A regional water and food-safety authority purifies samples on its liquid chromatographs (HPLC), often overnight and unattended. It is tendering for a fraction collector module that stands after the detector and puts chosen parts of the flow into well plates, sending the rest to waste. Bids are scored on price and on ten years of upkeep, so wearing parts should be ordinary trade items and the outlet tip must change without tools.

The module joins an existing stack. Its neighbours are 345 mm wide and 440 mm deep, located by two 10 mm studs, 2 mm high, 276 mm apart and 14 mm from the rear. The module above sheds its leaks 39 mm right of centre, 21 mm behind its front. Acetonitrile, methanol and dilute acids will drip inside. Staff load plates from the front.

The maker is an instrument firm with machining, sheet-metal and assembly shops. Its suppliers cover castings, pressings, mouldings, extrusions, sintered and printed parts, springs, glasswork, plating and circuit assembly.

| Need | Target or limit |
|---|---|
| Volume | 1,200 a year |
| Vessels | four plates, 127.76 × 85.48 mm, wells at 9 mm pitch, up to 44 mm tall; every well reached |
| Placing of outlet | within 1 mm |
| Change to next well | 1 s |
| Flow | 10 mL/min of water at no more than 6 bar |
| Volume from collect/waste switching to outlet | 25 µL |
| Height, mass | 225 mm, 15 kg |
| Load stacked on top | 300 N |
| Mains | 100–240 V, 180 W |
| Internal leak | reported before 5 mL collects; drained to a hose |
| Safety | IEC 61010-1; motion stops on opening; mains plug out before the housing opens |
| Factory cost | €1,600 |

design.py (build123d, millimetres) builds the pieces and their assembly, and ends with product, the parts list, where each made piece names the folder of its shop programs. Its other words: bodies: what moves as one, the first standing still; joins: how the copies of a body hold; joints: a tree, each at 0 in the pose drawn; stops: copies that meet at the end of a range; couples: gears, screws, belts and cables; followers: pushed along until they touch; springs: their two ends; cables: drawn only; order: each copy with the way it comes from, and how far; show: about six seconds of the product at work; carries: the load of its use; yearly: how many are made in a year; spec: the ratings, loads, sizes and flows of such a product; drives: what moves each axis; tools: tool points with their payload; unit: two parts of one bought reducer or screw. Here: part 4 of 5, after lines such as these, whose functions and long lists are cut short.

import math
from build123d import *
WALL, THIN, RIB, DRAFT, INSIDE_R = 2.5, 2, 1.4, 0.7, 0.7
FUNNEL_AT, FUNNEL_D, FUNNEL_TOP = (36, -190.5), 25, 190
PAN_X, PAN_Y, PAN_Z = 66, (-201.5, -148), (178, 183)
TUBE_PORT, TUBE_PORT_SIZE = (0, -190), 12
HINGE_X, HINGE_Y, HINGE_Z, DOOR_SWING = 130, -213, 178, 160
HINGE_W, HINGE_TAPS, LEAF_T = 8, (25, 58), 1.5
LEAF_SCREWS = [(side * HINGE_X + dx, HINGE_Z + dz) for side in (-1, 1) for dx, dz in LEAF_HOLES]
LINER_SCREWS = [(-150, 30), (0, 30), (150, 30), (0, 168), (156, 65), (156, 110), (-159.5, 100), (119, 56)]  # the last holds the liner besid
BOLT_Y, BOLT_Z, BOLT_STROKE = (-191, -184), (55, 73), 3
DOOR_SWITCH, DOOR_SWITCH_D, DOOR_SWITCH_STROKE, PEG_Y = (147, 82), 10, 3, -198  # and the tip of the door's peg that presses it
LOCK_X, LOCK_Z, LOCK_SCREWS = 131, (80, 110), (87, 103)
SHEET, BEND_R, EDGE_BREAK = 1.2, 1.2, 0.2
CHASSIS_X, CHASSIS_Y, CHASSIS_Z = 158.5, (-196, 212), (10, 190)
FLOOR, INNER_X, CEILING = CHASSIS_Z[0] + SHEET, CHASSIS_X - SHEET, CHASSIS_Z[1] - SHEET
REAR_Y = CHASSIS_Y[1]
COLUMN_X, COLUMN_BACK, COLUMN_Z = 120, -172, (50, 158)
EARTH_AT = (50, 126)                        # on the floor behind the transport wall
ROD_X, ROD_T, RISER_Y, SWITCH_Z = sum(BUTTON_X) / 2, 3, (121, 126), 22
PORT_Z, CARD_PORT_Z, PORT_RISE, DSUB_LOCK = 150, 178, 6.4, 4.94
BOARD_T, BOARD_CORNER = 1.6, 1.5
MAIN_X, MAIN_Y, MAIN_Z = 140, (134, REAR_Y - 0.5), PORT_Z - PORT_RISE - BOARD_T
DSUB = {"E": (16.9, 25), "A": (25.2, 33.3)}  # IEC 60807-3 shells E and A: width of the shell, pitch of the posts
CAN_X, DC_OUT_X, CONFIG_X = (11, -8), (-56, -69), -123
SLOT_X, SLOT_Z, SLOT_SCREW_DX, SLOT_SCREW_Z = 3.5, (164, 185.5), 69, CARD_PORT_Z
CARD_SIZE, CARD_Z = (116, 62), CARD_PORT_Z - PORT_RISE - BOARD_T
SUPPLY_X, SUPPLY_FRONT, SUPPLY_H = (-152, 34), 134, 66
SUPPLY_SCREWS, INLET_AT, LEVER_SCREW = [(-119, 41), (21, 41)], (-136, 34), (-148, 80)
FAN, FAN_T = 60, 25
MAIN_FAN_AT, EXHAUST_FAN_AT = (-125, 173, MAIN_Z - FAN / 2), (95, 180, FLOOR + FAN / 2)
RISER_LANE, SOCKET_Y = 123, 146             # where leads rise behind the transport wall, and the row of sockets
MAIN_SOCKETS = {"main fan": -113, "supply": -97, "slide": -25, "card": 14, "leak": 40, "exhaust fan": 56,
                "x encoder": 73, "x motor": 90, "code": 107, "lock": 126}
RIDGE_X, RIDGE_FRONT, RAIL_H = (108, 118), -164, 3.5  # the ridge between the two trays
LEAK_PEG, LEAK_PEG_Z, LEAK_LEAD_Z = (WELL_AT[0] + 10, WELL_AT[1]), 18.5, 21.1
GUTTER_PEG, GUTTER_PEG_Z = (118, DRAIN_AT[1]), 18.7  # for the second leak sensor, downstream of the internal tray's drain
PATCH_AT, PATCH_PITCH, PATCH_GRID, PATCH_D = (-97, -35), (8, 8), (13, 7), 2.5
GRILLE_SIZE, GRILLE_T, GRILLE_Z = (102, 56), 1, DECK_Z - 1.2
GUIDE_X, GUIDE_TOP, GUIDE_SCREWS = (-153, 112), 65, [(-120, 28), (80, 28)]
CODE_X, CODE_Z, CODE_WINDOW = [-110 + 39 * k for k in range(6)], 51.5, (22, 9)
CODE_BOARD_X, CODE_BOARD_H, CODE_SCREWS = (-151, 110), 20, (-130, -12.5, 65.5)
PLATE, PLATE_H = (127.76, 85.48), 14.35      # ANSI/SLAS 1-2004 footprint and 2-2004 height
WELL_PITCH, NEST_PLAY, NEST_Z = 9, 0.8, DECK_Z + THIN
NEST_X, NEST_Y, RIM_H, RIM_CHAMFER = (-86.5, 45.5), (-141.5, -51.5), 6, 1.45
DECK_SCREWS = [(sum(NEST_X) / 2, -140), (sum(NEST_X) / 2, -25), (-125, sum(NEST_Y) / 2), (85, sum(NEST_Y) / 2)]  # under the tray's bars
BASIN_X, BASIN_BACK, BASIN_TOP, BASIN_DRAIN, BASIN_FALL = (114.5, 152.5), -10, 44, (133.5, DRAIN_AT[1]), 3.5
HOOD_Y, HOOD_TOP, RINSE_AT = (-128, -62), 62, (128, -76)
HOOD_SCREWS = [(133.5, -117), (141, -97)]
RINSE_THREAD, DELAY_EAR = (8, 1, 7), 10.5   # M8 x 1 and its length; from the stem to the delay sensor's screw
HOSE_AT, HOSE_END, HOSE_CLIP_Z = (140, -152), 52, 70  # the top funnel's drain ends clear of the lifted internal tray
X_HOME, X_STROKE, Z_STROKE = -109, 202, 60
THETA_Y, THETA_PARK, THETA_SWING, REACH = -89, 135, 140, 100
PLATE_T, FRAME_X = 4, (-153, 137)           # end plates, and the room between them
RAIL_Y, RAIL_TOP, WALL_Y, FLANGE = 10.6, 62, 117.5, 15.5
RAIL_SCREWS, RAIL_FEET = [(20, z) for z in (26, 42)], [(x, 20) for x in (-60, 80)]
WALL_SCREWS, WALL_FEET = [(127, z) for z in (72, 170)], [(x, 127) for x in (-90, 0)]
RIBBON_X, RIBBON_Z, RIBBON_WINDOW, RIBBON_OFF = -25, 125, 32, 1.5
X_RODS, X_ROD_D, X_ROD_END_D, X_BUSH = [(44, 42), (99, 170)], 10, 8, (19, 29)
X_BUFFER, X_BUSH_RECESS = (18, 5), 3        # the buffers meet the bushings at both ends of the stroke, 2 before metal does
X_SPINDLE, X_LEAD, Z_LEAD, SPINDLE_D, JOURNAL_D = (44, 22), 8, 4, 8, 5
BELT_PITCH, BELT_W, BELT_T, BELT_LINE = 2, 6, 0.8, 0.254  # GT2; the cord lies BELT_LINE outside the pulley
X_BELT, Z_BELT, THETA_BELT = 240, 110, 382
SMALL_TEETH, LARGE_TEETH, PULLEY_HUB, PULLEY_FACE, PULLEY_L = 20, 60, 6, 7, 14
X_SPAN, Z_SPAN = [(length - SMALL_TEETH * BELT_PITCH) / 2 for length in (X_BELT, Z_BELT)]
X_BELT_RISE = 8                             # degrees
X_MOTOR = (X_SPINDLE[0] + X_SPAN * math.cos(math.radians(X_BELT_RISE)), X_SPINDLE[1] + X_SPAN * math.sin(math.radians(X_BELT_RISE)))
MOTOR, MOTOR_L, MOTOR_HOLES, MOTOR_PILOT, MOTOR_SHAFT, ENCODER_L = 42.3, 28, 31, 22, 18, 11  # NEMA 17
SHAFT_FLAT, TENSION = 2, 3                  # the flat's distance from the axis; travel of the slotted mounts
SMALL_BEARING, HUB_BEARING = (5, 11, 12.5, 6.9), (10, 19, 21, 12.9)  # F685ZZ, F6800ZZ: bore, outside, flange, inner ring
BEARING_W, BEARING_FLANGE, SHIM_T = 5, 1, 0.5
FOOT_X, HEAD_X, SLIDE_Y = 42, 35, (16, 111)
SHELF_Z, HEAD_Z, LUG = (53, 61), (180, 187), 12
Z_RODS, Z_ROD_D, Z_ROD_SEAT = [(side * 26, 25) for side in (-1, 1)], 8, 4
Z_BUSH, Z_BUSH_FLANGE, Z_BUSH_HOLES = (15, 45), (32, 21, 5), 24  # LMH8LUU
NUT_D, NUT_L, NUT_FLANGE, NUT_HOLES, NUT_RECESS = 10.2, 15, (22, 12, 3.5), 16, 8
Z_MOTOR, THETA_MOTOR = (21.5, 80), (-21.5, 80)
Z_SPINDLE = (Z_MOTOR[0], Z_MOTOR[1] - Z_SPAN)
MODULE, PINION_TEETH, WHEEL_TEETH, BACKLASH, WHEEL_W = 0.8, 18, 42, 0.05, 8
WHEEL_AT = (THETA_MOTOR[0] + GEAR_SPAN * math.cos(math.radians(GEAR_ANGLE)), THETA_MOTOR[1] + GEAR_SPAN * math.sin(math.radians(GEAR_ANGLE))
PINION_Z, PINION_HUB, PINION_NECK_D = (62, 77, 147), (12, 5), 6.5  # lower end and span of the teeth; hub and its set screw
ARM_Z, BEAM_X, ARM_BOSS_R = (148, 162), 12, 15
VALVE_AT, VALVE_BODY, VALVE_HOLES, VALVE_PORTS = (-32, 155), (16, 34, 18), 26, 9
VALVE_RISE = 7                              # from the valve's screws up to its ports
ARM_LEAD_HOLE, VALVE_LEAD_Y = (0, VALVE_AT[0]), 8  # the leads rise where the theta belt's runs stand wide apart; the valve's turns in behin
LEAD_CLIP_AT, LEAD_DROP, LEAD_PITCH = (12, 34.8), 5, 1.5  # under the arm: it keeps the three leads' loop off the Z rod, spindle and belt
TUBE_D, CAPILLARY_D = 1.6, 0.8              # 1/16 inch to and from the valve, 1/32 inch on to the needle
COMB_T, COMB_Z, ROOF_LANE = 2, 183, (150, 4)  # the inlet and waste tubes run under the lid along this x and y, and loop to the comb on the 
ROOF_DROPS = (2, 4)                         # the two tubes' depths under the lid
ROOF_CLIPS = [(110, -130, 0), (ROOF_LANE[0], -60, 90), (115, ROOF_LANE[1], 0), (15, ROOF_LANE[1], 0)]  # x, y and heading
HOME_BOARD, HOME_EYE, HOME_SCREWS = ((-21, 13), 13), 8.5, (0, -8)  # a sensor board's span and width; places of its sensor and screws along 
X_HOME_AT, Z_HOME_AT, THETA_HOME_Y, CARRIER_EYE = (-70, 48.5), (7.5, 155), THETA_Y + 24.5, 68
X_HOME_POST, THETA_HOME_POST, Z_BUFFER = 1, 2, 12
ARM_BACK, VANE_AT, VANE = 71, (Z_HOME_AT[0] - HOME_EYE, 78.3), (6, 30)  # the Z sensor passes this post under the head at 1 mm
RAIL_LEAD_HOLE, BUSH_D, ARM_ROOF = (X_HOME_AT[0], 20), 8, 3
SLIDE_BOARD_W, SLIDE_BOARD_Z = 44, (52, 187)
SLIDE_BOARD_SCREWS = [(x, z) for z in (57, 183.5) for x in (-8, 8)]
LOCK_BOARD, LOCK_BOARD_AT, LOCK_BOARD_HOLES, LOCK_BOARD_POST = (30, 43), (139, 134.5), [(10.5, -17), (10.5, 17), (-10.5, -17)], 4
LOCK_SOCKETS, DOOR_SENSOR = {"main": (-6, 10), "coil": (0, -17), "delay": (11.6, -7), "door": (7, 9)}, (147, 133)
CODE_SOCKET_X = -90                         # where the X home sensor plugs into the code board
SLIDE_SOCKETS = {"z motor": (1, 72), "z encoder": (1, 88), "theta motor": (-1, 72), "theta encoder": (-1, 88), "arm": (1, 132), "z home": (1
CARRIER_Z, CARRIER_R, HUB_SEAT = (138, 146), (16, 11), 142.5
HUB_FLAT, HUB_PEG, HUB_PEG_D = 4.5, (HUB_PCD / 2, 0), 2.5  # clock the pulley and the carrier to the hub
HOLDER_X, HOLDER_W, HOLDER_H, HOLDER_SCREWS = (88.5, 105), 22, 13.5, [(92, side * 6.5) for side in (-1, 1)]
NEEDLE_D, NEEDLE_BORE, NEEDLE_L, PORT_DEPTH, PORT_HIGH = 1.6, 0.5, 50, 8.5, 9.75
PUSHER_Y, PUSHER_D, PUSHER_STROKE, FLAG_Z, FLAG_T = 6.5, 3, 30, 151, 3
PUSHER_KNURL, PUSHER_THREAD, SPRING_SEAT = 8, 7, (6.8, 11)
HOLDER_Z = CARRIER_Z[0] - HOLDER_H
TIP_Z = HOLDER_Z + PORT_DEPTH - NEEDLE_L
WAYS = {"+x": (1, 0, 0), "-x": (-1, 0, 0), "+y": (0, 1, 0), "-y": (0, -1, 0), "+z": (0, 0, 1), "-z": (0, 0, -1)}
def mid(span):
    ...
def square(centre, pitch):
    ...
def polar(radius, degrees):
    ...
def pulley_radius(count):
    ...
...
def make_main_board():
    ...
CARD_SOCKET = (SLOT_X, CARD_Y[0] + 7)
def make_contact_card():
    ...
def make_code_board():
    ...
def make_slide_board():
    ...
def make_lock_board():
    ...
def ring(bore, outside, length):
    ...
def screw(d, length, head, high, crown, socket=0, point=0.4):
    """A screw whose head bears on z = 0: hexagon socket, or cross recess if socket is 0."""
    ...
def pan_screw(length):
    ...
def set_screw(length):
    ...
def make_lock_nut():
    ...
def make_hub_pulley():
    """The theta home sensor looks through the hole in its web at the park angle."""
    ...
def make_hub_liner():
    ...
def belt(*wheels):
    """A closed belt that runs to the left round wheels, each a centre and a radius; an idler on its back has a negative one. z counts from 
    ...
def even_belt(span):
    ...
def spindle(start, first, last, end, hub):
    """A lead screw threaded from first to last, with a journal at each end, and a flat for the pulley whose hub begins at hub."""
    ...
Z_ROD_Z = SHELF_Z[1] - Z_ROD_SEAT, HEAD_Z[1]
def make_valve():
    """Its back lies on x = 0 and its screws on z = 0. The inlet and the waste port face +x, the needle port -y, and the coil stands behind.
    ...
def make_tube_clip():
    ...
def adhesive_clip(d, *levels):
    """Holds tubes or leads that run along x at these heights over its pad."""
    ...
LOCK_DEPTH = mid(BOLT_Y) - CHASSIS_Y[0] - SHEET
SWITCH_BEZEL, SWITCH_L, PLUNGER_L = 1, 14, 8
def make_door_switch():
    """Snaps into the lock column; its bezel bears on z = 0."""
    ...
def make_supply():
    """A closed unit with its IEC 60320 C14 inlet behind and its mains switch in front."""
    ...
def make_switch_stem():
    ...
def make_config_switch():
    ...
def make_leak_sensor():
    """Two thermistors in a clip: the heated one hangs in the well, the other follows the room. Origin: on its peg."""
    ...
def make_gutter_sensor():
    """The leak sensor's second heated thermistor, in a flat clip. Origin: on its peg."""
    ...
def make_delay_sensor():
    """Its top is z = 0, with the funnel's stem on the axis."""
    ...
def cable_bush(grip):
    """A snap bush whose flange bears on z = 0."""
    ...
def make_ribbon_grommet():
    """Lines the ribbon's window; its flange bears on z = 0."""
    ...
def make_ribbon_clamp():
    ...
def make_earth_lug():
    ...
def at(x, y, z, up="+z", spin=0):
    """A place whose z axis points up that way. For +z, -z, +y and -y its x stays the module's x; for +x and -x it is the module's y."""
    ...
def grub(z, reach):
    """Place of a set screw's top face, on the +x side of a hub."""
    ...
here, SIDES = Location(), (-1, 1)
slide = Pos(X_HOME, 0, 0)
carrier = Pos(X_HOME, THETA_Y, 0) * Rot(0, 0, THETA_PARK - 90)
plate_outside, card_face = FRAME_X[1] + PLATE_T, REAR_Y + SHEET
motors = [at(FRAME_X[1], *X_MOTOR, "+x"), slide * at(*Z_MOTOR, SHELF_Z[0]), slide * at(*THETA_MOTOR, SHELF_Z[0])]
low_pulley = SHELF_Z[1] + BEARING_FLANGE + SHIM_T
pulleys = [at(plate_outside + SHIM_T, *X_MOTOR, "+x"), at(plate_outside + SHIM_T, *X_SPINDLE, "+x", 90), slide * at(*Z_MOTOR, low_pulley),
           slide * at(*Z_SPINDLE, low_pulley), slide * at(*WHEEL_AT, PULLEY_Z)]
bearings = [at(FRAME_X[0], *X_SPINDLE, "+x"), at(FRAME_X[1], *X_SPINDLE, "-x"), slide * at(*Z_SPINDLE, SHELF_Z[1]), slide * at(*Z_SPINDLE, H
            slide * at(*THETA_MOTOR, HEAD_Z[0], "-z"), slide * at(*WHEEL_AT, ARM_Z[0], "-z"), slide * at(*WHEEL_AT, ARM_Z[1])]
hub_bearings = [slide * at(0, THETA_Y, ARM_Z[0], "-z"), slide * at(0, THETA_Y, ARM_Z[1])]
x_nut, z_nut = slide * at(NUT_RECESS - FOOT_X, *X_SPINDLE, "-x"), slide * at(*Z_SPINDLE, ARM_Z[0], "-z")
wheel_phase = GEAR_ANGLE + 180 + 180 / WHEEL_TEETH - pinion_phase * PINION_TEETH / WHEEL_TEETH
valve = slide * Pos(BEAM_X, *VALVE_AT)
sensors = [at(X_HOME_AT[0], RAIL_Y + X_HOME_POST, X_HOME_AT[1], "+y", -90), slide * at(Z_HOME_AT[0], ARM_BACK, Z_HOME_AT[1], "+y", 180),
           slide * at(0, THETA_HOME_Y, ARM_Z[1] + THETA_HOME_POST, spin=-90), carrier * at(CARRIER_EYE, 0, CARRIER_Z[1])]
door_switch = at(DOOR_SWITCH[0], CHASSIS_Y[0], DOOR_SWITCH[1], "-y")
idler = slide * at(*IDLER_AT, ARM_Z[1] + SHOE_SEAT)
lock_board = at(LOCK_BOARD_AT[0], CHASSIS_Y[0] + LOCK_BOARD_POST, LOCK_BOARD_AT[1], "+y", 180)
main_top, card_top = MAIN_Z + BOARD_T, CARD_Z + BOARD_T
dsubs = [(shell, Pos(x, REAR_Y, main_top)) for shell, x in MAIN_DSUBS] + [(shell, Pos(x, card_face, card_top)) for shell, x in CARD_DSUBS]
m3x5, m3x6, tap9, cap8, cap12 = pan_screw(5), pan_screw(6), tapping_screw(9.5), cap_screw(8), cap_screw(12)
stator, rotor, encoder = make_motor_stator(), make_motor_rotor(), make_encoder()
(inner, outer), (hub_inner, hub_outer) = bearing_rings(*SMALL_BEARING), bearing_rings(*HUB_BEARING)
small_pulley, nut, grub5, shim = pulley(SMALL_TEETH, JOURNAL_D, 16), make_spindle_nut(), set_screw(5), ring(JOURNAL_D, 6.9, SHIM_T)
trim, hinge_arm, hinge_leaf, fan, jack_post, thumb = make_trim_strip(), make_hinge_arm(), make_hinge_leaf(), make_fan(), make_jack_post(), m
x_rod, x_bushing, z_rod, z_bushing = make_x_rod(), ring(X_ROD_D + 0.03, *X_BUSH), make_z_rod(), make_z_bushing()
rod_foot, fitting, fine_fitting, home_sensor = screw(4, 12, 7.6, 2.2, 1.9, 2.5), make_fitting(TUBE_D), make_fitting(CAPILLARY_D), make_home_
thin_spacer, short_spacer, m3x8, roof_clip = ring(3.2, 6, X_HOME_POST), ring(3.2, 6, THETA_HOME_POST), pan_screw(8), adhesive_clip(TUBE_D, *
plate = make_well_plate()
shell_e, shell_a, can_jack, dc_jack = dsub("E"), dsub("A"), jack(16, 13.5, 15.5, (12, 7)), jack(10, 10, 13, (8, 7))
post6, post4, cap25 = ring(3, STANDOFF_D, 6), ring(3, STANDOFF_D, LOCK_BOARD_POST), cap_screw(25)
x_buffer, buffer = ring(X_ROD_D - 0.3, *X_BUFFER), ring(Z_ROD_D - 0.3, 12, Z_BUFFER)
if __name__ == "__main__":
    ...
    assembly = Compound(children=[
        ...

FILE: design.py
        door_switch * make_door_switch(),  # Door switch-1
        door_switch * Pos(0, 0, CHASSIS_Y[0] - PEG_Y - PLUNGER_L) * ring(0, 4, PLUNGER_L),  # Door switch plunger-1
        lock_board * make_lock_board(),  # Lock board-1
        *[lock_board * at(u, v, -LOCK_BOARD_POST) * post4 for u, v in LOCK_BOARD_HOLES],  # Lock board post
        *[lock_board * at(u, v, BOARD_T) * m3x5 for u, v in LOCK_BOARD_HOLES],  # Lock board screw
        # rear bay
        here * make_supply(),  # Power supply-1
        at(ROD_X, RISER_Y[1], SWITCH_Z, "+y") * make_switch_stem(),  # Switch stem-1
        *[at(x, card_face, z, "+y") * m3x5 for x, z in SUPPLY_SCREWS],  # Supply screw
        at(LEVER_SCREW[0], card_face + SHEET, LEVER_SCREW[1], "-y") * make_safety_lever(),  # Safety lever-1
        at(LEVER_SCREW[0], card_face + SHEET, LEVER_SCREW[1], "+y") * m3x5,  # Lever screw-1
        at(*EARTH_AT, FLOOR) * make_earth_lug(),  # Earth lug-1
        at(*EARTH_AT, FLOOR + 0.8) * ring(3.2, 6, 0.4),  # Toothed washer-1
        at(*EARTH_AT, FLOOR + 1.2) * m3x5,  # Earth screw-1
        here * make_lower_foam(),  # Lower foam-1
        here * make_upper_foam(),  # Upper foam-1
        at(*MAIN_FAN_AT, "+x") * fan,  # Fan-1
        at(*EXHAUST_FAN_AT, "+y") * fan,  # Fan-2
        at(0, 0, MAIN_Z) * make_main_board(),  # Main board-1
        at(0, 0, CARD_Z) * make_contact_card(),  # Contact card-1
        at(0, card_face + SHEET, 0, "-y") * make_slot_plate(),  # Slot plate-1
        *[at(SLOT_X + side * SLOT_SCREW_DX, card_face + SHEET, SLOT_SCREW_Z, "+y") * thumb for side in SIDES],  # Thumb screw
        *[place * shell_a for shell, place in dsubs if shell == "A"],  # Wide D-sub
        *[place * shell_e for shell, place in dsubs if shell == "E"],  # Narrow D-sub
        *[place * at(side * DSUB[shell][1] / 2, SHEET, PORT_RISE, "+y") * jack_post for shell, place in dsubs for side in SIDES],  # Jack post
        *[at(x, card_face, main_top) * can_jack for x in CAN_X],  # CAN jack
        *[at(x, card_face, main_top) * dc_jack for x in DC_OUT_X],  # DC outlet
        at(CONFIG_X, card_face, main_top) * make_config_switch(),  # Config switch-1
        # trays
        here * make_tray_base(),  # Tray base-1
        *[at(x, y, FLOOR + THIN) * m3x5 for x, y in DECK_SCREWS],  # Deck screw
        at(*PATCH_AT, GRILLE_Z) * make_grille(),  # Grille-1
        at(*LEAK_PEG, LEAK_PEG_Z) * make_leak_sensor(),  # Leak sensor-1
        at(*GUTTER_PEG, GUTTER_PEG_Z) * make_gutter_sensor(),  # Gutter sensor-1
        here * make_rear_guide(),  # Rear guide-1
        *[at(x, RAIL_Y - SHEET - THIN, z, "-y") * m3x5 for x, z in GUIDE_SCREWS],  # Guide screw
        here * make_plate_tray(),  # Plate tray-1
        *[at(x, NEST_Y[0], NEST_Z) * plate for x in NEST_X],  # Well plate
        here * make_internal_tray(),  # Internal tray-1
        here * make_sensor_hood(),  # Sensor hood-1
        *[at(x, y, BASIN_TOP + THIN) * tap9 for x, y in HOOD_SCREWS],  # Hood screw
        at(*RINSE_AT, HOOD_TOP) * make_rinse_funnel(),  # Rinse funnel-1
        at(*RINSE_AT, DELAY_Z) * make_delay_sensor(),  # Delay sensor-1
        at(*DELAY_SCREW, DELAY_Z - 3, "-z") * tap9,  # Sensor screw-1
        # transport frame and X drive
        at(FRAME_X[0] - PLATE_T, 0, 0, "+x") * make_left_end_plate(),  # Left end plate-1
        at(FRAME_X[1], 0, 0, "+x") * make_right_end_plate(),  # Right end plate-1
        here * make_transport_wall(),  # Transport wall-1
        at(RAIL_LEAD_HOLE[0], RAIL_Y, RAIL_LEAD_HOLE[1], "+y") * cable_bush(SHEET),  # Wall bush-1
        at(RIBBON_X, WALL_Y + SHEET, RIBBON_Z, "+y") * make_ribbon_grommet(),  # Ribbon grommet-1
        at(RIBBON_X + RIBBON_WINDOW, WALL_Y, RIBBON_Z, "-y") * make_ribbon_clamp(),  # Ribbon clamp-1
        here * make_front_rail(),  # Front rail-1
        *[at(x + side * SHEET, y, z, "-+"[side > 0] + "x") * m3x5 for x, side in zip(FRAME_X, (1, -1)) for y, z in RAIL_SCREWS + WALL_SCREWS],  # Frame screw
        *[at(x, y, FLOOR + SHEET) * m3x5 for x, y in RAIL_FEET + WALL_FEET],  # Floor screw
        *[at(x, RAIL_Y, CODE_Z, "-y") * post6 for x in CODE_SCREWS],  # Code board post
        at(0, RAIL_Y - 6, CODE_Z, "-y") * make_code_board(),  # Code board-1
        *[at(x, RAIL_Y - 6 - BOARD_T, CODE_Z, "-y") * m3x5 for x in CODE_SCREWS],  # Code board screw
        *[at(FRAME_X[0], y, z, "+x") * x_rod for y, z in X_RODS],  # X rod
        *[at(x, *X_RODS[0], "+x") * x_buffer for x in (FRAME_X[0], FRAME_X[1] - X_BUFFER[1])],  # X buffer
        at(0, *X_SPINDLE, "+x", 90) * spindle(FRAME_X[0] - PLATE_T, FRAME_X[0] + BEARING_FLANGE + 0.8, FRAME_X[1] - BEARING_FLANGE,
                                              plate_outside + SHIM_T + PULLEY_L, plate_outside + SHIM_T),  # X spindle-1
        x_nut * nut,  # X nut-1
        motors[0] * stator,  # X motor-1
        motors[0] * rotor,  # X rotor-1
        motors[0] * encoder,  # X encoder-1
        *[at(plate_outside, y, z, "+x") * cap8 for y, z in square(X_MOTOR, MOTOR_HOLES)],  # X motor screw
        at(plate_outside + SHIM_T, *X_SPINDLE, "+x", X_BELT_RISE) * even_belt(X_SPAN),  # X belt-1
        *[place * small_pulley for place in pulleys],  # Pulley
        *[place * grub(PULLEY_HUB / 2, 5 + SHAFT_FLAT) * grub5 for place in pulleys],  # Pulley screw
        *[place * inner for place in bearings],  # Bearing inner ring
        *[place * outer for place in bearings],  # Bearing outer ring
        *[place * Pos(0, 0, -SHIM_T) * shim for place in (*pulleys[3:], pulleys[1])],  # Shim
        # X slide and Z drive
        slide * make_slide_foot(),  # Slide foot-1
        slide * make_slide_head(),  # Slide head-1
        *[slide * at(x, *rod, "+x") * x_bushing for x, rod in ((X_BUSH_RECESS - FOOT_X, X_RODS[0]), (FOOT_X - X_BUSH_RECESS - X_BUSH[1], X_RODS[0]), (HEAD_X - X_BUSH[1], X_RODS[1]))],  # X bushing
        *[place * at(side * NUT_HOLES / 2, 0, NUT_FLANGE[2]) * cap8 for place in (x_nut, z_nut) for side in SIDES],  # Nut screw
        *[slide * at(x, y, Z_ROD_Z[0]) * z_rod for x, y in Z_RODS],  # Z rod
        *[slide * at(x, y, HEAD_Z[0], "-z") * buffer for x, y in Z_RODS],  # Z buffer
        *[slide * at(x, y, SHELF_Z[0], "-z") * rod_foot for x, y in Z_RODS],  # Rod foot screw
        *[slide * at(x, y - Z_ROD_D / 2 - 5, mid(HEAD_Z), "-y") * grub5 for x, y in Z_RODS],  # Rod top screw
        motors[1] * stator,  # Z motor-1
        motors[1] * rotor,  # Z rotor-1
        motors[1] * encoder,  # Z encoder-1
        motors[2] * stator,  # Theta motor-1
        motors[2] * rotor,  # Theta rotor-1
        motors[2] * encoder,  # Theta encoder-1
        *[slide * at(x, y, SHELF_Z[1]) * cap12 for centre in (Z_MOTOR, THETA_MOTOR) for x, y in square(centre, MOTOR_HOLES)],  # Slide motor screw
        slide * at(*Z_SPINDLE, 0) * spindle(SHELF_Z[1] + BEARING_FLANGE - BEARING_W, low_pulley + PULLEY_L, PINION_TOP - 0.4, PINION_TOP + BEARING_W, low_pulley),  # Z spindle-1
        z_nut * nut,  # Z nut-1
        slide * at(*Z_SPINDLE, low_pulley, spin=90) * even_belt(Z_SPAN),  # Z belt-1
        slide * at(*THETA_MOTOR, 0) * make_long_pinion(),  # Long pinion-1
        slide * at(*THETA_MOTOR, 0) * grub(PINION_Z[0] + PINION_HUB[1], SHAFT_FLAT + 4) * set_screw(4),  # Pinion screw-1
        slide * at(0, SLIDE_Y[1] + BOARD_T, 0, "-y") * make_slide_board(),  # Slide board-1
        *[slide * at(x, SLIDE_Y[1] + BOARD_T, z, "+y") * m3x6 for x, z in SLIDE_BOARD_SCREWS],  # Slide board screw
        *[place * home_sensor for place in sensors],  # Home sensor
        *[sensors[0] * Pos(u, 0, -X_HOME_POST) * thin_spacer for u in HOME_SCREWS],  # Thin spacer
        *[sensors[0] * Pos(u, 0, BOARD_T) * m3x5 for u in HOME_SCREWS],  # X sensor screw
        *[sensors[1] * Pos(u, 0, BOARD_T) * m3x6 for u in HOME_SCREWS],  # Z sensor screw
        *[sensors[2] * Pos(u, 0, -THETA_HOME_POST) * short_spacer for u in HOME_SCREWS],  # Short spacer
        *[sensors[2] * Pos(u, 0, BOARD_T) * m3x8 for u in HOME_SCREWS],  # Theta sensor screw
        sensors[3] * Pos(HOME_SCREWS[0], 0, BOARD_T) * tap9,  # Sensor screw-2
        sensors[3] * Pos(HOME_SCREWS[1], 0, BOARD_T) * tap9,  # Sensor screw-3
        slide * at(*VANE_AT, HEAD_Z[0], "-z") * ring(3.2, *VANE),  # Long spacer-1
        slide * at(*VANE_AT, HEAD_Z[0] - VANE[1], "-z") * pan_screw(35),  # Vane screw-1
        # Z arm and theta drive
        slide * make_z_arm(),  # Z arm-1
        slide * at(*ARM_LEAD_HOLE, ARM_Z[1]) * cable_bush(ARM_ROOF),  # Arm bush-1
        slide * at(*LEAD_CLIP_AT, ARM_Z[0], "-z") * adhesive_clip(1.6, *[LEAD_DROP + k * LEAD_PITCH for k in (-1, 0, 1)]),  # Lead clip-1
        *[slide * at(x, y, ARM_Z[1]) * z_bushing for x, y in Z_RODS],  # Z bushing
        *[slide * at(x, y, ARM_Z[1] + Z_BUSH_FLANGE[2] - 3) * cap8 for x, y in Z_BUSH_SCREWS],  # Bushing screw
        slide * at(*WHEEL_AT, WHEEL_TOP - WHEEL_W, spin=wheel_phase) * make_theta_wheel(),  # Theta wheel-1
        slide * at(*WHEEL_AT, WHEEL_TOP) * make_wheel_shaft(),  # Wheel shaft-1
        carrier * at(0, 0, HUB_SEAT) * make_theta_hub(),  # Theta hub-1
        carrier * at(0, 0, HUB_SEAT) * make_hub_liner(),  # Hub liner-1
        *[place * hub_inner for place in hub_bearings],  # Hub bearing inner ring
        *[place * hub_outer for place in hub_bearings],  # Hub bearing outer ring
        carrier * at(0, 0, PULLEY_Z - SHIM_T) * ring(HUB_BEARING[0], HUB_BEARING[3], SHIM_T),  # Hub shim-1
        carrier * at(0, 0, PULLEY_Z, spin=180) * make_hub_pulley(),  # Hub pulley-1
        carrier * at(0, 0, PULLEY_Z, spin=180) * grub(PULLEY_HUB / 2, 5 + HUB_FLAT) * grub5,  # Pulley screw-6
        slide * at(0, 0, PULLEY_Z) * belt(((0, THETA_Y), pulley_radius(LARGE_TEETH)), (IDLER_AT, -IDLER[1] / 2 - BELT_T), (WHEEL_AT, pulley_radius(SMALL_TEETH))),  # Theta belt-1
        slide * at(*IDLER_AT, ARM_Z[1]) * make_belt_shoe(),  # Belt shoe-1
        idler * ring(IDLER[0], IDLER[3], IDLER[2]),  # Idler inner ring-1
        idler * ring(IDLER[3] + 0.2, *IDLER[1:3]),  # Idler outer ring-1
        slide * at(*SHOE_AT, ARM_Z[1] + SHOE_H) * screw(3, 20, 5.7, 1.65, 1.4, 2),  # Shoe screw-1
        valve * make_valve(),  # Diverter valve-1
        valve * at(VALVE_BODY[0], 0, 0, "+x") * make_tube_comb(),  # Tube comb-1
        *[slide * at(BEAM_X + VALVE_BODY[0] + COMB_T, y, z, "+x") * cap25 for y, z in VALVE_SCREWS],  # Valve screw
        *[valve * at(VALVE_BODY[0], side * VALVE_PORTS / 2, VALVE_RISE, "+x") * fitting for side in SIDES],  # Fitting
        valve * at(VALVE_BODY[0] / 2, -VALVE_BODY[1] / 2, VALVE_RISE, "-y") * fine_fitting,  # Capillary fitting-1
        slide * at(BEAM_X, *TUBE_CLIP_AT, "+x", 90) * make_tube_clip(),  # Tube clip-1
        slide * at(BEAM_X + 1, *TUBE_CLIP_AT, "+x") * m3x6,  # Clip screw-1
        # needle carrier
        carrier * make_needle_carrier(),  # Needle carrier-1
        *[carrier * at(x, y, HUB_SEAT - WALL, "-z") * m3x6 for x, y in HUB_SCREWS],  # Carrier screw

        carrier * at(REACH, 0, HOLDER_Z) * make_needle_holder(),  # Needle holder-1
        *[carrier * at(x, y, CARRIER_Z[1]) * cap12 for x, y in HOLDER_SCREWS],  # Holder screw
        carrier * at(HOLDER_X[0], 0, HOLDER_Z + PORT_HIGH, "-x") * fine_fitting,  # Capillary fitting-2
        carrier * at(REACH, 0, HOLDER_Z, "-z") * fitting,  # Fitting-3
        carrier * at(REACH, 0, TIP_Z) * make_needle(),  # Needle-1
        carrier * at(REACH, PUSHER_Y, TIP_Z) * make_pusher_rod(),  # Pusher rod-1
        carrier * at(REACH, PUSHER_Y, TIP_Z + WALL) * make_pusher_spring(),  # Pusher spring-1
        carrier * at(REACH, 0, TIP_Z) * make_plate_adapter(),  # Plate adapter-1
        carrier * at(REACH, PUSHER_Y, FLAG_Z) * make_pusher_flag(),  # Pusher flag-1
        carrier * at(REACH, PUSHER_Y, FLAG_Z + FLAG_T) * make_lock_nut(),  # Flag nut-1
    ])


# ================================================================ product
WHITE, PALE, BLACK, DARK, ZINC, ALU = "#ece9ee plastic", "#dcdde2 plastic", "#1d1d20 plastic", "#3a3c40 plastic", "zinc steel", "aluminium"
STEEL, STAINLESS, ALLOY = "galvanised steel DX51D", "stainless steel 303", "aluminium 6061-T6"
MADE = {
    "Base pan": ("PP", WHITE), "Drain spout": ("PP", WHITE), "Top cover": ("PC-ABS V0", WHITE), "Name plate": ("ABS", WHITE),
    "Light guide": ("PC", "#1a1c22 smoked translucent plastic"), "Left panel": ("PC-ABS V0", WHITE), "Right panel": ("PC-ABS V0", WHITE),
    "Side door": ("PC", "#2c3c5c clear"), "Top leak pan": ("PP", BLACK), "Leak funnel": ("PP", BLACK),
    "Power button": ("ABS", "#d9c9b0 plastic"), "Switch rod": (ALLOY, ALU),
    "Door shell": ("PC-ABS V0", WHITE), "Door liner": ("PC-ABS V0", WHITE), "Pane": ("PC", "#0a1228 smoked translucent plastic"), "Trim strip": ("ABS", "#c4c4c8 paint"),
    "Latch bolt": ("acetal (POM)", WHITE), "Latch spring": ("stainless steel 304", "stainless steel"),
    "Chassis": (STEEL, ZINC), "Rear panel": (STEEL, ZINC), "Inner cover": (STEEL, ZINC), "Lock column": (STEEL, ZINC),
    "Slot plate": (STEEL, ZINC), "Safety lever": (STEEL, ZINC), "Transport wall": (STEEL, ZINC), "Front rail": (STEEL, ZINC),
    "Lower foam": ("foam", "#303032 plastic"), "Upper foam": ("foam", "#303032 plastic"),
    "Tray base": ("PP-GF30", DARK), "Rear guide": ("PP-GF30", DARK), "Plate tray": ("PP-GF30", PALE),
    "Internal tray": ("PP", PALE), "Sensor hood": ("PP", DARK), "Rinse funnel": ("PPSU", "#d8c8a0 clear"),
    "Left end plate": (ALLOY, ALU), "Right end plate": (ALLOY, ALU), "Slide foot": (ALLOY, ALU), "Slide head": (ALLOY, ALU), "Z arm": (ALLOY, ALU),
    "Long pinion": (STAINLESS, "stainless steel"), "Theta wheel": ("acetal (POM)", "#f0eee6 plastic"), "Wheel shaft": (STAINLESS, "stainless steel"),
    "Theta hub": (STAINLESS, "stainless steel"), "Needle carrier": ("PPS-GF40", "#8c8f94 plastic"), "Needle holder": ("stainless steel 316", "stainless steel"),
    "Pusher rod": (STAINLESS, "stainless steel"), "Pusher spring": ("stainless steel 304", "stainless steel"),
    "Plate adapter": ("PP", "#e4e0d4 plastic"), "Pusher flag": (ALLOY, ALU), "Belt shoe": (STAINLESS, "stainless steel"),
    **{name: ("FR4", "#1f6b3a plastic") for name in ("Main board", "Contact card", "Code board", "Slide board", "Lock board", "Home sensor")},
    "Grille": ("stainless steel 304", "stainless steel"), "Tube comb": ("acetal (POM)", "#f0eee6 plastic"),
    "Kicker pin": ("acetal (POM)", WHITE), "Kicker spring": ("stainless steel 304", "stainless steel"),
}
STANDARD = {  # machine screws on the transport go in with thread locker
    "ISO7045 M3x5": ("Rear screw", "Lid screw", "Panel screw", "Hinge screw", "Column screw", "Lock screw", "Lock board screw", "Supply screw", "Lever screw",
                     "Earth screw", "Deck screw", "Guide screw", "Frame screw", "Floor screw", "Code board screw", "Catch screw", "X sensor screw"),
    "ISO7045 M3x6": ("Slide board screw", "Z sensor screw", "Clip screw", "Carrier screw"), "ISO7045 M3x35": ("Vane screw",),
    "ISO4762 M3x8": ("X motor screw", "Nut screw", "Bushing screw"), "ISO7045 M3x8": ("Theta sensor screw",), "ISO4762 M3x12": ("Slide motor screw", "Holder screw"),
    "ISO7380 M3x20": ("Shoe screw",), "ISO4762 M3x25": ("Valve screw",), "ISO7380 M4x12": ("Rod foot screw",),
    "ISO4026 M3x5": ("Pulley screw", "Rod top screw"), "ISO4026 M3x4": ("Pinion screw",), "ISO4032 M3x0.5": ("Flag nut",),
    "TAPPING 2.9x9.5": ("Base screw", "Pan screw", "Door screw", "Hood screw", "Sensor screw"),
    "STANDOFF M3x6": ("Code board post",), "STANDOFF M3x4": ("Lock board post",), "MAGNET 10x5": ("Front magnet",), "MAGNET 12x6": ("Side magnet",),
}


def bought(name, material, finish, grams, *threads, **more):
    return {"bought": name, "material": material, "finish": finish, "grams": grams, **({"threads": list(threads)} if threads else {}), **more}


def thread(start, end, d=3, male=False):
    return {"male": male, "d": d, "pitch": {3: 0.5, 4: 0.7, RINSE_THREAD[0]: RINSE_THREAD[1]}[d], "from": list(start), "to": list(end)}


MADE_THREADS = {
    "Pusher rod": {"threads": [thread((0, 0, PUSHER_L), (0, 0, PUSHER_L - PUSHER_THREAD), male=True)]}, "Pusher flag": {"threads": [thread((0, 0, 0), (0, 0, FLAG_T))]},
    "Rinse funnel": {"threads": [thread((0, 0, -2), (0, 0, -RINSE_THREAD[2]), RINSE_THREAD[0], True)]},
    "Sensor hood": {"threads": [thread((*RINSE_AT, HOOD_TOP), (*RINSE_AT, HOOD_TOP - RINSE_THREAD[2]), RINSE_THREAD[0])]},
}


def stepper(axis):
    name = f"NEMA 17 stepper motor 24 V 0.8 A 0.2 N m, 1.8 deg, with 500-line optical encoder ({axis})"
    return {f"{axis} motor": bought(name, "steel", "#2a2a2c paint", 183, *[thread((x, y, 0), (x, y, -5.5)) for x, y in square((0, 0), MOTOR_HOLES)]),
            f"{axis} rotor": bought(name, "steel", "steel", 8), f"{axis} encoder": bought(name, "plastic", BLACK, 14)}


def dsub_unit(shell, ways, grams):
    return bought(f"D-sub connector, {ways} ways, right angle", "steel", "nickel", grams,
                  *[thread((side * DSUB[shell][1] / 2, 0, PORT_RISE), (side * DSUB[shell][1] / 2, -6, PORT_RISE)) for side in (-1, 1)])


def pulley_unit(count, bore, hub_d, grams, more=""):
    return bought(f"GT2 timing pulley, {count} teeth, bore {bore}{more}", "aluminium", ALU, grams, thread((hub_d / 2, 0, PULLEY_HUB / 2), (bore / 2, 0, PULLEY_HUB / 2)))


SUPPLY = "power supply 100-240 V to 24 V 180 W, closed, with IEC C14 inlet, filter, fuse, earth and latching mains switch"
HINGE, SOLENOID = f"concealed gooseneck torque hinge 0.5 N m, stainless, with a stop at {DOOR_SWING} deg", "push solenoid 5 V 1 W with return spring, 3 mm stroke"
X_SCREW, Z_SCREW = [f"lead screw Tr8x{lead}, stainless, ends turned, one with a flat, with preloaded acetal nut" for lead in (X_LEAD, Z_LEAD)]
F685, F6800 = "flanged ball bearing F685ZZ 5x11x5, stainless", "flanged ball bearing F6800ZZ 10x19x5, stainless"
IDLER_BEARING = "ball bearing 63800ZZ 10x19x7, stainless"
LEAK = "leak sensor: a self-heated NTC thermistor 1k and an ambient one 10k, in a clip, and a second self-heated one 1k in a flat clip on a short lead"
INTERLOCK = f"snap-in door switch 30 V 0.1 A, normally open, closes in the last 1.5 of its {DOOR_SWITCH_STROKE} mm stroke"
INOX = "stainless steel", "stainless steel"  # material and finish of bought parts in the wet bay
UNITS = {
    **stepper("X"), **stepper("Z"), **stepper("Theta"),
    "X spindle": bought(X_SCREW, *INOX, 100), "X nut": bought(X_SCREW, "acetal", BLACK, 2),
    "Z spindle": bought(Z_SCREW, *INOX, 39), "Z nut": bought(Z_SCREW, "acetal", BLACK, 2),
    "X rod": bought("hardened and ground shaft 10 h6 x 298, stainless, ends stepped to 8", *INOX, 180),
    "Z rod": bought("hardened and ground shaft 8 h6 x 130, stainless, one end tapped M4", *INOX, 50, thread((0, 0, 0), (0, 0, 11), 4)),
    "X bushing": bought("linear ball bushing LM10UU, stainless", *INOX, 30), "Z bushing": bought("flanged linear ball bushing LMH8LUU, stainless", *INOX, 43),
    "Bearing inner ring": bought(F685, *INOX, 0.7), "Bearing outer ring": bought(F685, *INOX, 1.5),
    "Hub bearing inner ring": bought(F6800, *INOX, 2), "Hub bearing outer ring": bought(F6800, *INOX, 4),
    "Idler inner ring": bought(IDLER_BEARING, *INOX, 2.7), "Idler outer ring": bought(IDLER_BEARING, *INOX, 4.7),
    "Shim": bought("shim washer DIN 988 5 x 7 x 0.5", *INOX, 0.1), "Hub shim": bought("shim washer DIN 988 10 x 13 x 0.5", *INOX, 0.2),
    "Pulley": pulley_unit(SMALL_TEETH, JOURNAL_D, 16, 5), "Hub pulley": pulley_unit(LARGE_TEETH, HUB_BEARING[0], 20, 29, ", with an index hole"),
    **{f"{axis} belt": bought(f"GT2 timing belt, closed, {length} x 6", "rubber", "black rubber", round(length / 120, 1)) for axis, length in (("X", X_BELT), ("Z", Z_BELT), ("Theta", THETA_BELT))},
    "Thin spacer": bought("spacer 3.2 x 6 x 1", "nylon", WHITE, 0.03), "Short spacer": bought("spacer 3.2 x 6 x 2", "nylon", WHITE, 0.05),
    "Long spacer": bought("spacer 3.2 x 6 x 30", "nylon", WHITE, 0.7),
    "Diverter valve": bought("3/2 solenoid valve 24 V 4.4 W, PEEK, 6 bar, open to waste without power", "PEEK", "#b9a888 plastic", 60,
                             *[thread((VALVE_BODY[0], side * VALVE_PORTS / 2, VALVE_RISE), (VALVE_BODY[0] - FITTING_DEPTH, side * VALVE_PORTS / 2, VALVE_RISE), FITTING_D) for side in (-1, 1)],
                             thread((VALVE_BODY[0] / 2, -VALVE_BODY[1] / 2, VALVE_RISE), (VALVE_BODY[0] / 2, FITTING_DEPTH - VALVE_BODY[1] / 2, VALVE_RISE), FITTING_D)),
    **{name: bought(f"finger-tight fitting M4 for {size} inch tube", "PEEK", "#b9a888 plastic", 0.4, thread((0, 0, 2), (0, 0, -5), FITTING_D, True))
       for name, size in (("Fitting", "1/16"), ("Capillary fitting", "1/32"))},
    "Tube clip": bought("stand-off clip for 1/32 inch tube", "nylon", WHITE, 0.2), "Roof clip": bought("adhesive clip for two 1/16 inch tubes", "nylon", WHITE, 0.2),
    "Hose clip": bought("adhesive stand-off clip for 4 mm hose", "nylon", WHITE, 0.7), "Lead clip": bought("adhesive clip for three leads of up to 1.6 mm", "nylon", WHITE, 0.2),
    "Drain seal": {"bought": "ORING 10x2", "material": "rubber EPDM"},
    "Needle": bought(f"stainless capillary 1/16 inch, bore {NEEDLE_BORE}, pre-cut to {NEEDLE_L}", *INOX, 0.7),
    "Door switch": bought(INTERLOCK, "nylon", BLACK, 2), "Door switch plunger": bought(INTERLOCK, "acetal", BLACK, 0.2),
    "Hinge arm": bought(HINGE, *INOX, 49, *[thread((0, y, CEILING - HINGE_Z), (0, y, CEILING - HINGE_Z - 5)) for y in HINGE_TAPS]),
    "Hinge leaf": bought(HINGE, *INOX, 18),
    "Lock coil": bought(SOLENOID, "steel", ZINC, 26, *[thread((0, 0, z - LOCK_Z[0]), (0, 4.5, z - LOCK_Z[0])) for z in LOCK_SCREWS]),
    "Lock plunger": bought(SOLENOID, "steel", "steel", 3),
    "Power supply": bought(SUPPLY, "steel", ZINC, 1400, *[thread((x, REAR_Y, z), (x, REAR_Y - 6, z)) for x, z in SUPPLY_SCREWS]),
    "Switch stem": bought(SUPPLY, "plastic", BLACK, 1),
    "Fan": bought("fan 60 x 25, 24 V 2 W, with speed signal", "plastic", BLACK, 55),
    "Wide D-sub": dsub_unit("A", 15, 11), "Narrow D-sub": dsub_unit("E", 9, 8),
    "Jack post": bought("D-sub jack post M3", "brass", "nickel", 1, thread((0, 0, 0), (0, 0, -5), male=True)),
    "Thumb screw": bought("knurled thumb screw M3x6", "steel", "nickel", 3, thread((0, 0, 0), (0, 0, -6), male=True)),
    "CAN jack": bought("RJ45 jack, shielded", "steel", "nickel", 4), "DC outlet": bought("4-way DC socket, right angle", "nylon", BLACK, 2),
    "Config switch": bought("8-way piano DIP switch", "plastic", "#b02a22 plastic", 2),
    "Leak sensor": bought(LEAK, "plastic", BLACK, 1), "Gutter sensor": bought(LEAK, "plastic", BLACK, 0.5),
    "Delay sensor": bought("optical tube sensor, 654 nm LED and photodiode", "plastic", BLACK, 3),
    "Earth lug": bought("ring terminal M3", "brass", "tin", 0.5), "Toothed washer": bought("toothed lock washer DIN 6797 A 3.2", "steel", ZINC, 0.06),
    "Wall bush": bought("snap-in cable bush 8, for 1.2 panels", "nylon", BLACK, 0.1), "Arm bush": bought("snap-in cable bush 8, for 3 panels", "nylon", BLACK, 0.1),
    "Hub liner": bought("cable sleeve, PTFE tube 6 x 0.4, flanged", "PTFE", WHITE, 0.5),
    "Ribbon grommet": bought("snap-in edge grommet 32 square, for 1.2 panels", "nylon", BLACK, 0.5), "Ribbon clamp": bought("adhesive clamp for 20-core flat cable", "nylon", WHITE, 0.6),
    "X buffer": bought("polyurethane buffer ring 9.7 x 18 x 5, 90 Shore A", "rubber", "black rubber", 1.1),
    "Z buffer": bought("polyurethane buffer sleeve 7.7 x 12 x 12", "rubber", "black rubber", 0.9),
    "Well plate": bought("96-well microplate", "PP", "#8a8f98 plastic", 55, prop=True),
}


def copies(name, *numbers):
    return [f"{name}-{n}" for n in numbers or (1,)]


def first(name, count):
    return copies(name, *range(1, count + 1))


def one(*names):
    return [f"{name}-1" for name in names]


def put(what, way, travel=30, **more):
    return {"put": what, "from": list(WAYS[way]), "travel": travel, **more}


def start(what):
    return {"put": what}


def group(name, *steps):
    return {"group": name, "steps": list(steps)}


def bearing(n):
    return [f"Bearing inner ring-{n}", f"Bearing outer ring-{n}"]


def hub_bearing(n):
    return [f"Hub bearing inner ring-{n}", f"Hub bearing outer ring-{n}"]


def motor(axis):
    return one(f"{axis} motor", f"{axis} rotor", f"{axis} encoder")


def belted(axis, *pulleys):
    return group(f"{axis} belt", start(list(pulleys)), {"put": one(f"{axis} belt"), "in_place": "wound"})


def carrier_way(degrees):
    """A level direction that counts from the carrier's own x axis."""
    return [*polar(1, THETA_PARK - 90 + degrees), 0]


def on_carrier(x, y, z):
    u, v = polar(math.hypot(x, y), THETA_PARK - 90 + math.degrees(math.atan2(y, x)))
    return [X_HOME + u, THETA_Y + v, z]


def on_slide(x, y, z):
    return [X_HOME + x, y, z]


def hinge(name, on, place, axis, **more):
    return {"name": name, "type": "hinge", "on": on, "moves": name, "at": list(place), "axis": list(WAYS[axis]), **more}


def slider(name, on, moves, place, axis, travel, **more):
    return {"name": name, "type": "slide", "on": on, "moves": moves, "at": list(place), "axis": list(WAYS[axis]), "range": list(travel), **more}


def over(x, y, side=1):
    """The X and theta that bring the needle over a point, with the carrier pointing to the right (1) or the left (-1)."""
    angle = side * math.degrees(math.acos((THETA_Y - y) / REACH))
    return {"x": round(x - REACH * math.sin(math.radians(angle)) - X_HOME, 1), "theta": round(angle - THETA_PARK, 1)}


def well(nest, row, column, side=1):
    return over(NEST_X[nest] + (column - 5.5) * WELL_PITCH, NEST_Y[0] + (row - 3.5) * WELL_PITCH, side)


DIP, ON_PLATE = 8, NEST_Z + PLATE_H + 0.1 - TIP_Z
DOOR_SCREWS = first("Door screw", len(LEAF_SCREWS + LINER_SCREWS))
DOOR_OPEN = {"latch": -BOLT_STROKE, "door": DOOR_SWING}

# Rails: the supply gives 24 V 7.5 A, fused at 5 A on the main board, which makes 5 V 1 A from it for logic, encoders and sensors.
# What leaves the board has a fuse of its own: the valve 0.5 A, the fans 0.5 A, the 5 V of all leads 1 A, the rear outlets 1 A.
# X motor, 0.8 A a phase: driver U3, X motor lead. Z and theta motors: drivers U4 and U5, slide ribbon, slide board, motor leads.
# Encoders: 5 V and a quadrature counter each, by the same ways. Home sensors: interrupt inputs, theta's an analogue one, X by the code lead. Valve, 0.18 A: Q1, slide ribbon, arm lead.
# Fans, 0.08 A each: 24 V and speed inputs, fan leads. Lock, 5 V 0.2 A: Q1 of the lock board. Leak sensor, both its heated thermistors fed from 24 V through 1k each, and delay sensor: analogue inputs.
# No axis has a brake and there is no stop button: an open door or a broken lead to its sensors drops the drivers' enable, and the mains switch cuts all.
def lead(d, finish, *way, bend=3.3):
    """A cable through corner points, each rounded to so many diameters. A body's name holds for the points after it."""
    body, corners = "frame", []
    for item in way:
        if isinstance(item, str):
            body = item
        else:
            corners.append((body, Vector(*(on_carrier(*item) if body == "carrier" else item if body == "frame" else on_slide(*item)))))
    ways = [(b[1] - a[1]).normalized() for a, b in zip(corners, corners[1:])]
    through = [(*corners[0], ways[0])]
    for (body, corner), before, after in zip(corners[1:], ways, ways[1:]):
        back = bend * d * math.tan(math.radians(before.get_angle(after)) / 2)
        through += [(body, corner - before * back, before), (body, corner + after * back, after)]
    through.append((*corners[-1], ways[-1]))
    return {"d": d, "finish": finish, "through": [[body, [round(v, 2) for v in point], [round(v, 3) for v in heading]] for body, point, heading in through]}


def cores(finishes, d, step, *way):
    """Cores that run side by side along one way, each a step from the last."""
    shifted = lambda k: [p if isinstance(p, str) else tuple(a + (k - (len(finishes) - 1) / 2) * b for a, b in zip(p, step)) for p in way]
    return [lead(d, finish, *shifted(k)) for k, finish in enumerate(finishes)]


def to_main(name, y=RISER_LANE, z=163):
    """Up the gap behind the transport wall, and over into a socket of the main board."""
    x = MAIN_SOCKETS[name]
    return (x, y, z), (x, SOCKET_Y, z), (x, SOCKET_Y, MAIN_Z + BOARD_T + 7)


def to_slide(name, lane):
    """Into a socket at the edge of the slide board."""
    side, z = SLIDE_SOCKETS[name]
    return (side * lane, SLIDE_Y[1] - 3, z), (side * SLIDE_BOARD_W / 2, SLIDE_Y[1] - 3, z)


def to_lock(name, y):
    u, v = LOCK_SOCKETS[name]
    return (LOCK_BOARD_AT[0] - u, y, LOCK_BOARD_AT[1] + v), (LOCK_BOARD_AT[0] - u, CHASSIS_Y[0] + LOCK_BOARD_POST + BOARD_T + 5, LOCK_BOARD_AT[1] + v)


def ribbon_core(finish, off):
    """One core of the slide ribbon: level on the main board, folded upright at the transport wall."""
    x, z = RIBBON_X + off, RIBBON_Z + off
    return lead(1, finish, *[(x, y, level) for _, y, level in to_main("slide")[::-1]], (x, RISER_LANE, z), (x, WALL_Y - RIBBON_OFF, z), (30, WALL_Y - RIBBON_OFF, z), (30, 96, z),
                "slide", (0, 96, z), (0, SLIDE_Y[1] - 9, z))


def to_arm(k):
    """From the slide board, clear of the ribbon's fold, round a hanging loop into the clip, along the channel under the arm and up through its roof."""
    lane, y = LEAD_PITCH * k, LEAD_CLIP_AT[1]
    z, under = SLIDE_SOCKETS["arm"][1] + lane, ARM_Z[0] - LEAD_DROP + lane
    return ("slide", (SLIDE_BOARD_W / 2, SLIDE_Y[1] - 3, z), (30 + lane, SLIDE_Y[1] - 3, z), (38 + lane, SLIDE_Y[1] - 3, 92), (38 + lane, 80, 92),
            "arm", (38 + lane, 80, under), (38 + lane, y, under), (lane, y, under), (lane, 20, 154), (lane, ARM_LEAD_HOLE[1], 154))


def valve_tube(side):
    """From the port, round the theta hub's sweep under the lid, and in a free loop of 190 to the comb on the valve."""
    (x, y), z, port = ROOF_LANE, CEILING - ROOF_DROPS[side > 0], VALVE_AT[0] + side * VALVE_PORTS / 2
    mouth, turn, fitting = TUBE_PORT[0] + 2 * side, X_HOME - 14, BEAM_X + VALVE_BODY[0] + 8
    return lead(TUBE_D, PTFE, (mouth, TUBE_PORT[1], PAN_Z[1]), (mouth, TUBE_PORT[1], z - 20), (mouth + 60, ROOF_CLIPS[0][1], z - 20), (mouth + 90, ROOF_CLIPS[0][1], z),
                (x, ROOF_CLIPS[0][1], z), (x, y, z), (ROOF_CLIPS[-1][0] - 20, y, z), (turn, y, z),
                "arm", (turn - X_HOME, port, COMB_Z), (fitting + 11, port, COMB_Z), (fitting + 11, port, PORT_LEVEL), (fitting - 1, port, PORT_LEVEL), bend=6)


GREY, SLEEVE, PTFE, TAN = "#9a9ca0 plastic", "black rubber", "#e8ecf0 plastic", "#b9a888 plastic"
TWIN, TWIN_STEP, RIBBON = ("#b02a22 plastic", SLEEVE), (0.7, 0.7, 0.7), ["#b02a22 plastic"] + [GREY] * 19
PORT_LEVEL, TUBE_LEVEL, DELAY_LEVEL = VALVE_AT[1] + VALVE_RISE, HOLDER_Z + PORT_HIGH, LOCK_BOARD_AT[1] + LOCK_SOCKETS["delay"][1]
CABLES = [
    lead(3, SLEEVE, (MAIN_SOCKETS["supply"], SUPPLY_FRONT + 3, 56), (MAIN_SOCKETS["supply"], RISER_LANE, 56), *to_main("supply")),
    lead(2, "#9ab52a plastic", (EARTH_AT[0] - 30, SUPPLY_FRONT, 60), (EARTH_AT[0] - 30, EARTH_AT[1], 60), (EARTH_AT[0] - 30, EARTH_AT[1], FLOOR + 1.4), (EARTH_AT[0] - 11, EARTH_AT[1], FLOOR + 1.4)),
    lead(2, SLEEVE, (FRAME_X[1] - 23.5, X_MOTOR[0], X_MOTOR[1] + 26), (FRAME_X[1] - 23.5, X_MOTOR[0], 72), (FRAME_X[1] - 23.5, RISER_LANE, 72), *to_main("x motor")),
    lead(2, GREY, (FRAME_X[1] - 34, X_MOTOR[0], X_MOTOR[1] + 23), (FRAME_X[1] - 34, X_MOTOR[0], 70), (FRAME_X[1] - 34, RISER_LANE, 70), *to_main("x encoder")),
    *cores(TWIN, 1, TWIN_STEP, (MAIN_SOCKETS["main fan"], MAIN_FAN_AT[1] - FAN / 2, 136), (MAIN_SOCKETS["main fan"], RISER_LANE, 136), *to_main("main fan")),
    *cores(TWIN, 1, TWIN_STEP, (75, EXHAUST_FAN_AT[1], 60), (MAIN_SOCKETS["exhaust fan"], 165, 60), (MAIN_SOCKETS["exhaust fan"], 165, 136), (MAIN_SOCKETS["exhaust fan"], RISER_LANE, 136), *to_main("exhaust fan")),
    lead(1.2, GREY, (LEAK_PEG[0] + 3.5, RIDGE_FRONT - 3, LEAK_PEG_Z + 0.8), (INNER_X - 30, RIDGE_FRONT - 3, LEAK_LEAD_Z), (INNER_X - 1.2, RIDGE_FRONT - 3, LEAK_LEAD_Z),
         (INNER_X - 1.2, RIDGE_FRONT - 3, 32), (INNER_X - 1.2, 0, 32), (INNER_X - 1.2, 0, 104), (INNER_X - 1.2, 139, 104), (INNER_X - 1.2, 139, 171), *to_main("leak", 139, 171)),
    lead(1.2, GREY, (GUTTER_PEG[0] - 3.5, GUTTER_PEG[1], GUTTER_PEG_Z + 0.6), (LEAK_PEG[0] - 5, GUTTER_PEG[1], LEAK_PEG_Z + 0.8), (LEAK_PEG[0] - 5, LEAK_PEG[1] - 3.5, LEAK_PEG_Z + 0.8)),
    lead(1.2, GREY, (X_HOME_AT[0], RAIL_Y + 4.1, X_HOME_AT[1] + HOME_BOARD[0][0]), (X_HOME_AT[0], RAIL_Y + 4.1, RAIL_LEAD_HOLE[1]), (X_HOME_AT[0], 1.5, RAIL_LEAD_HOLE[1]),
         (CODE_SOCKET_X, 1.5, 30), (CODE_SOCKET_X, 1.5, CODE_Z - CODE_BOARD_H / 2)),
    *cores((GREY, GREY), 1.2, (0.8, 0.8, 0.8), (CODE_BOARD_X[1], 1.5, CODE_Z), (146, 1.5, CODE_Z), (146, 20, 95), (146, 141, 95), (146, 141, 167), *to_main("code", z=167)[1:]),
    *cores((GREY, GREY), 1.6, (1.1, 1.1, 1.1), *to_lock("main", -160)[::-1], (151, -140, 112), (151, 141, 112), (151, 141, 161), *to_main("lock", z=161)[1:]),
    *cores(TWIN, 1, TWIN_STEP, (LOCK_X, mid(BOLT_Y) + LOCK_DEPTH, LOCK_Z[1] - 4), (LOCK_X, -168, LOCK_Z[1] - 4), *to_lock("coil", -168)),
    *cores(TWIN, 1, TWIN_STEP, (DOOR_SWITCH[0], CHASSIS_Y[0] + SWITCH_L, DOOR_SWITCH[1]), (DOOR_SWITCH[0], -163, DOOR_SWITCH[1]), *to_lock("door", -163)),
    lead(1.5, GREY, (RINSE_AT[0] - 5, DELAY_SCREW[1] - 4, DELAY_Z - 4), (BASIN_X[0] + 7.3, -105, BASIN_TOP + 4), (BASIN_X[0] + 7.3, -150, BASIN_TOP + 4), (COLUMN_X - 5, -165, 75),
         (COLUMN_X - 5, -188.5, DELAY_LEVEL - 15), (COLUMN_X - 5, -188.5, DELAY_LEVEL), (LOCK_BOARD_AT[0] - LOCK_BOARD[0] / 2, -188.5, DELAY_LEVEL)),
    lead(1, GREY, (*CARD_SOCKET, CARD_Z + BOARD_T + 9), (*CARD_SOCKET, SLOT_Z[1] - 1), (SLOT_X + 4, SOCKET_Y, SLOT_Z[1] - 1), *to_main("card")[2:]),
    # the slide ribbon, which rolls in front of the transport wall
    *[ribbon_core(finish, 1.27 * (k - (len(RIBBON) - 1) / 2)) for k, finish in enumerate(RIBBON)],
    *[lead(2, SLEEVE, "slide", (x, y + 26, SHELF_Z[0] - 23.5), (x, y + 34.5, SHELF_Z[0] - 23.5), *to_slide(f"{axis} motor", 33)) for axis, (x, y) in (("z", Z_MOTOR), ("theta", THETA_MOTOR))],
    *[lead(2, GREY, "slide", (x, y + 23, SHELF_Z[0] - 34), (x * 1.2, y + 35, SHELF_Z[0] - 34), (x * 1.75, y + 32, SHELF_Z[0]), *to_slide(f"{axis} encoder", 34)) for axis, (x, y) in (("z", Z_MOTOR), ("theta", THETA_MOTOR))],
    lead(1.2, GREY, "slide", *to_slide("z home", 33)[::-1], (33, 101, 138), (33, 101, 97), (33, 80, 97),
         "arm", (33, 80, 140), (36, ARM_BACK + 3, Z_HOME_AT[1]), (Z_HOME_AT[0] - HOME_BOARD[0][0], ARM_BACK + 3, Z_HOME_AT[1])),
    *cores(TWIN, 0.8, (0.55, 0.55, 0.55), *to_arm(1), (1.5, ARM_LEAD_HOLE[1], 166), (1.5, VALVE_LEAD_Y, 166), (20.5, VALVE_LEAD_Y, 166), (20.5, VALVE_AT[0] + 31, 163)),
    lead(1.2, GREY, *to_arm(0), (0, ARM_LEAD_HOLE[1], 167), (0, THETA_HOME_Y - HOME_BOARD[0][0], 167)),
    *cores((GREY, GREY), 0.8, (0.55, 0.55, 0.55), *to_arm(-1), (-1.5, ARM_LEAD_HOLE[1], 179.5), (-1.3, THETA_Y, 179.5),
           "carrier", (-1, 0.9, 136.3), (CARRIER_LEAD, 0.5, 136.3), (CARRIER_LEAD, 0, 149), (CARRIER_EYE + HOME_BOARD[0][0], 0, 149)),
    # tubes: valve to needle, which is fitted with the carrier pointing forward and twists by 2% at the ends of the swing; inlet and waste; the top funnel's drain
    lead(CAPILLARY_D, TAN, "arm", (BEAM_X + 8, VALVE_AT[0] - 24, PORT_LEVEL), (BEAM_X + 8, -80, PORT_LEVEL), (25, -80, 186.5), (1.1, THETA_Y, 186.5),
         "carrier", (0.8, -0.8, TUBE_LEVEL), (HOLDER_X[0] - 7, 0, TUBE_LEVEL), bend=11),
    *[valve_tube(side) for side in (-1, 1)],
    lead(4, PTFE, (*FUNNEL_AT, PAN_Z[0] + THIN), (*FUNNEL_AT, 160.5), (*HOSE_AT, 160.5), (*HOSE_AT, HOSE_END)),
]

product = {
    "name": "HPLC fraction collector",
    "yearly": 1200,
    "pieces": {
        **{name: {"folder": name.lower().replace(" ", "_"), "material": material, "finish": finish, **MADE_THREADS.get(name, {})} for name, (material, finish) in MADE.items()},
        **{name: {"bought": size + " A2" * size.startswith("ISO")} for size, names in STANDARD.items() for name in names},
        **UNITS,
    },
    "bodies": {
        "frame": one("Chassis"),
        "door": one("Door shell", "Door liner", "Pane") + first("Trim strip", 2) + DOOR_SCREWS + first("Hinge leaf", 2) + one("Front magnet"),
        "latch": one("Latch bolt"), "lock": one("Lock plunger"), "button": one("Power button", "Switch rod", "Switch stem"),
        "kicker": one("Kicker pin"), "door switch": one("Door switch plunger"), "lever": one("Safety lever"), "idler": one("Idler outer ring"),
        "side door": one("Side door", "Side magnet"), "tray": one("Plate tray") + first("Well plate", 2),
        "x rotor": one("X rotor", "Pulley", "Pulley screw"),
        "x spindle": one("X spindle") + ["Pulley-2", "Pulley screw-2", "Shim-3"] + first("Bearing inner ring", 2),
        "slide": one("Slide foot", "Slide head", "X nut", "Z motor", "Z encoder", "Theta motor", "Theta encoder", "Z belt", "Slide board", "Long spacer", "Vane screw")
        + first("X bushing", 3) + first("Nut screw", 2) + first("Z rod", 2) + first("Z buffer", 2) + first("Rod foot screw", 2) + first("Rod top screw", 2) + first("Slide motor screw", 8)
        + first("Slide board screw", 4) + copies("Bearing outer ring", 3, 4, 5),
        "z rotor": ["Z rotor-1", "Pulley-3", "Pulley screw-3"],
        "z spindle": ["Z spindle-1", "Pulley-4", "Pulley screw-4", "Shim-1"] + copies("Bearing inner ring", 3, 4),
        "theta rotor": one("Theta rotor", "Long pinion", "Pinion screw") + ["Bearing inner ring-5"],
        "arm": one("Z arm", "Arm bush", "Lead clip", "Z nut", "Theta belt", "Belt shoe", "Idler inner ring", "Shoe screw", "Diverter valve", "Tube comb", "Capillary fitting", "Tube clip", "Clip screw")
        + first("Z bushing", 2) + first("Bushing screw", 4) + first("Theta sensor screw", 2) + first("Short spacer", 2) + first("Z sensor screw", 2)
        + copies("Nut screw", 3, 4) + copies("Bearing outer ring", 6, 7) + first("Hub bearing outer ring", 2) + first("Valve screw", 2) + first("Fitting", 2) + copies("Home sensor", 2, 3),
        "theta wheel": one("Theta wheel", "Wheel shaft") + ["Pulley-5", "Pulley screw-5", "Shim-2"] + copies("Bearing inner ring", 6, 7),
        "carrier": one("Needle carrier", "Theta hub", "Hub liner", "Hub shim", "Hub pulley", "Needle holder", "Needle") + first("Hub bearing inner ring", 2) + first("Carrier screw", 3)
        + first("Holder screw", 2) + ["Pulley screw-6", "Fitting-3", "Capillary fitting-2", "Home sensor-4"] + copies("Sensor screw", 2, 3),
        "pusher": one("Pusher rod", "Plate adapter", "Pusher flag", "Flag nut"),
    },
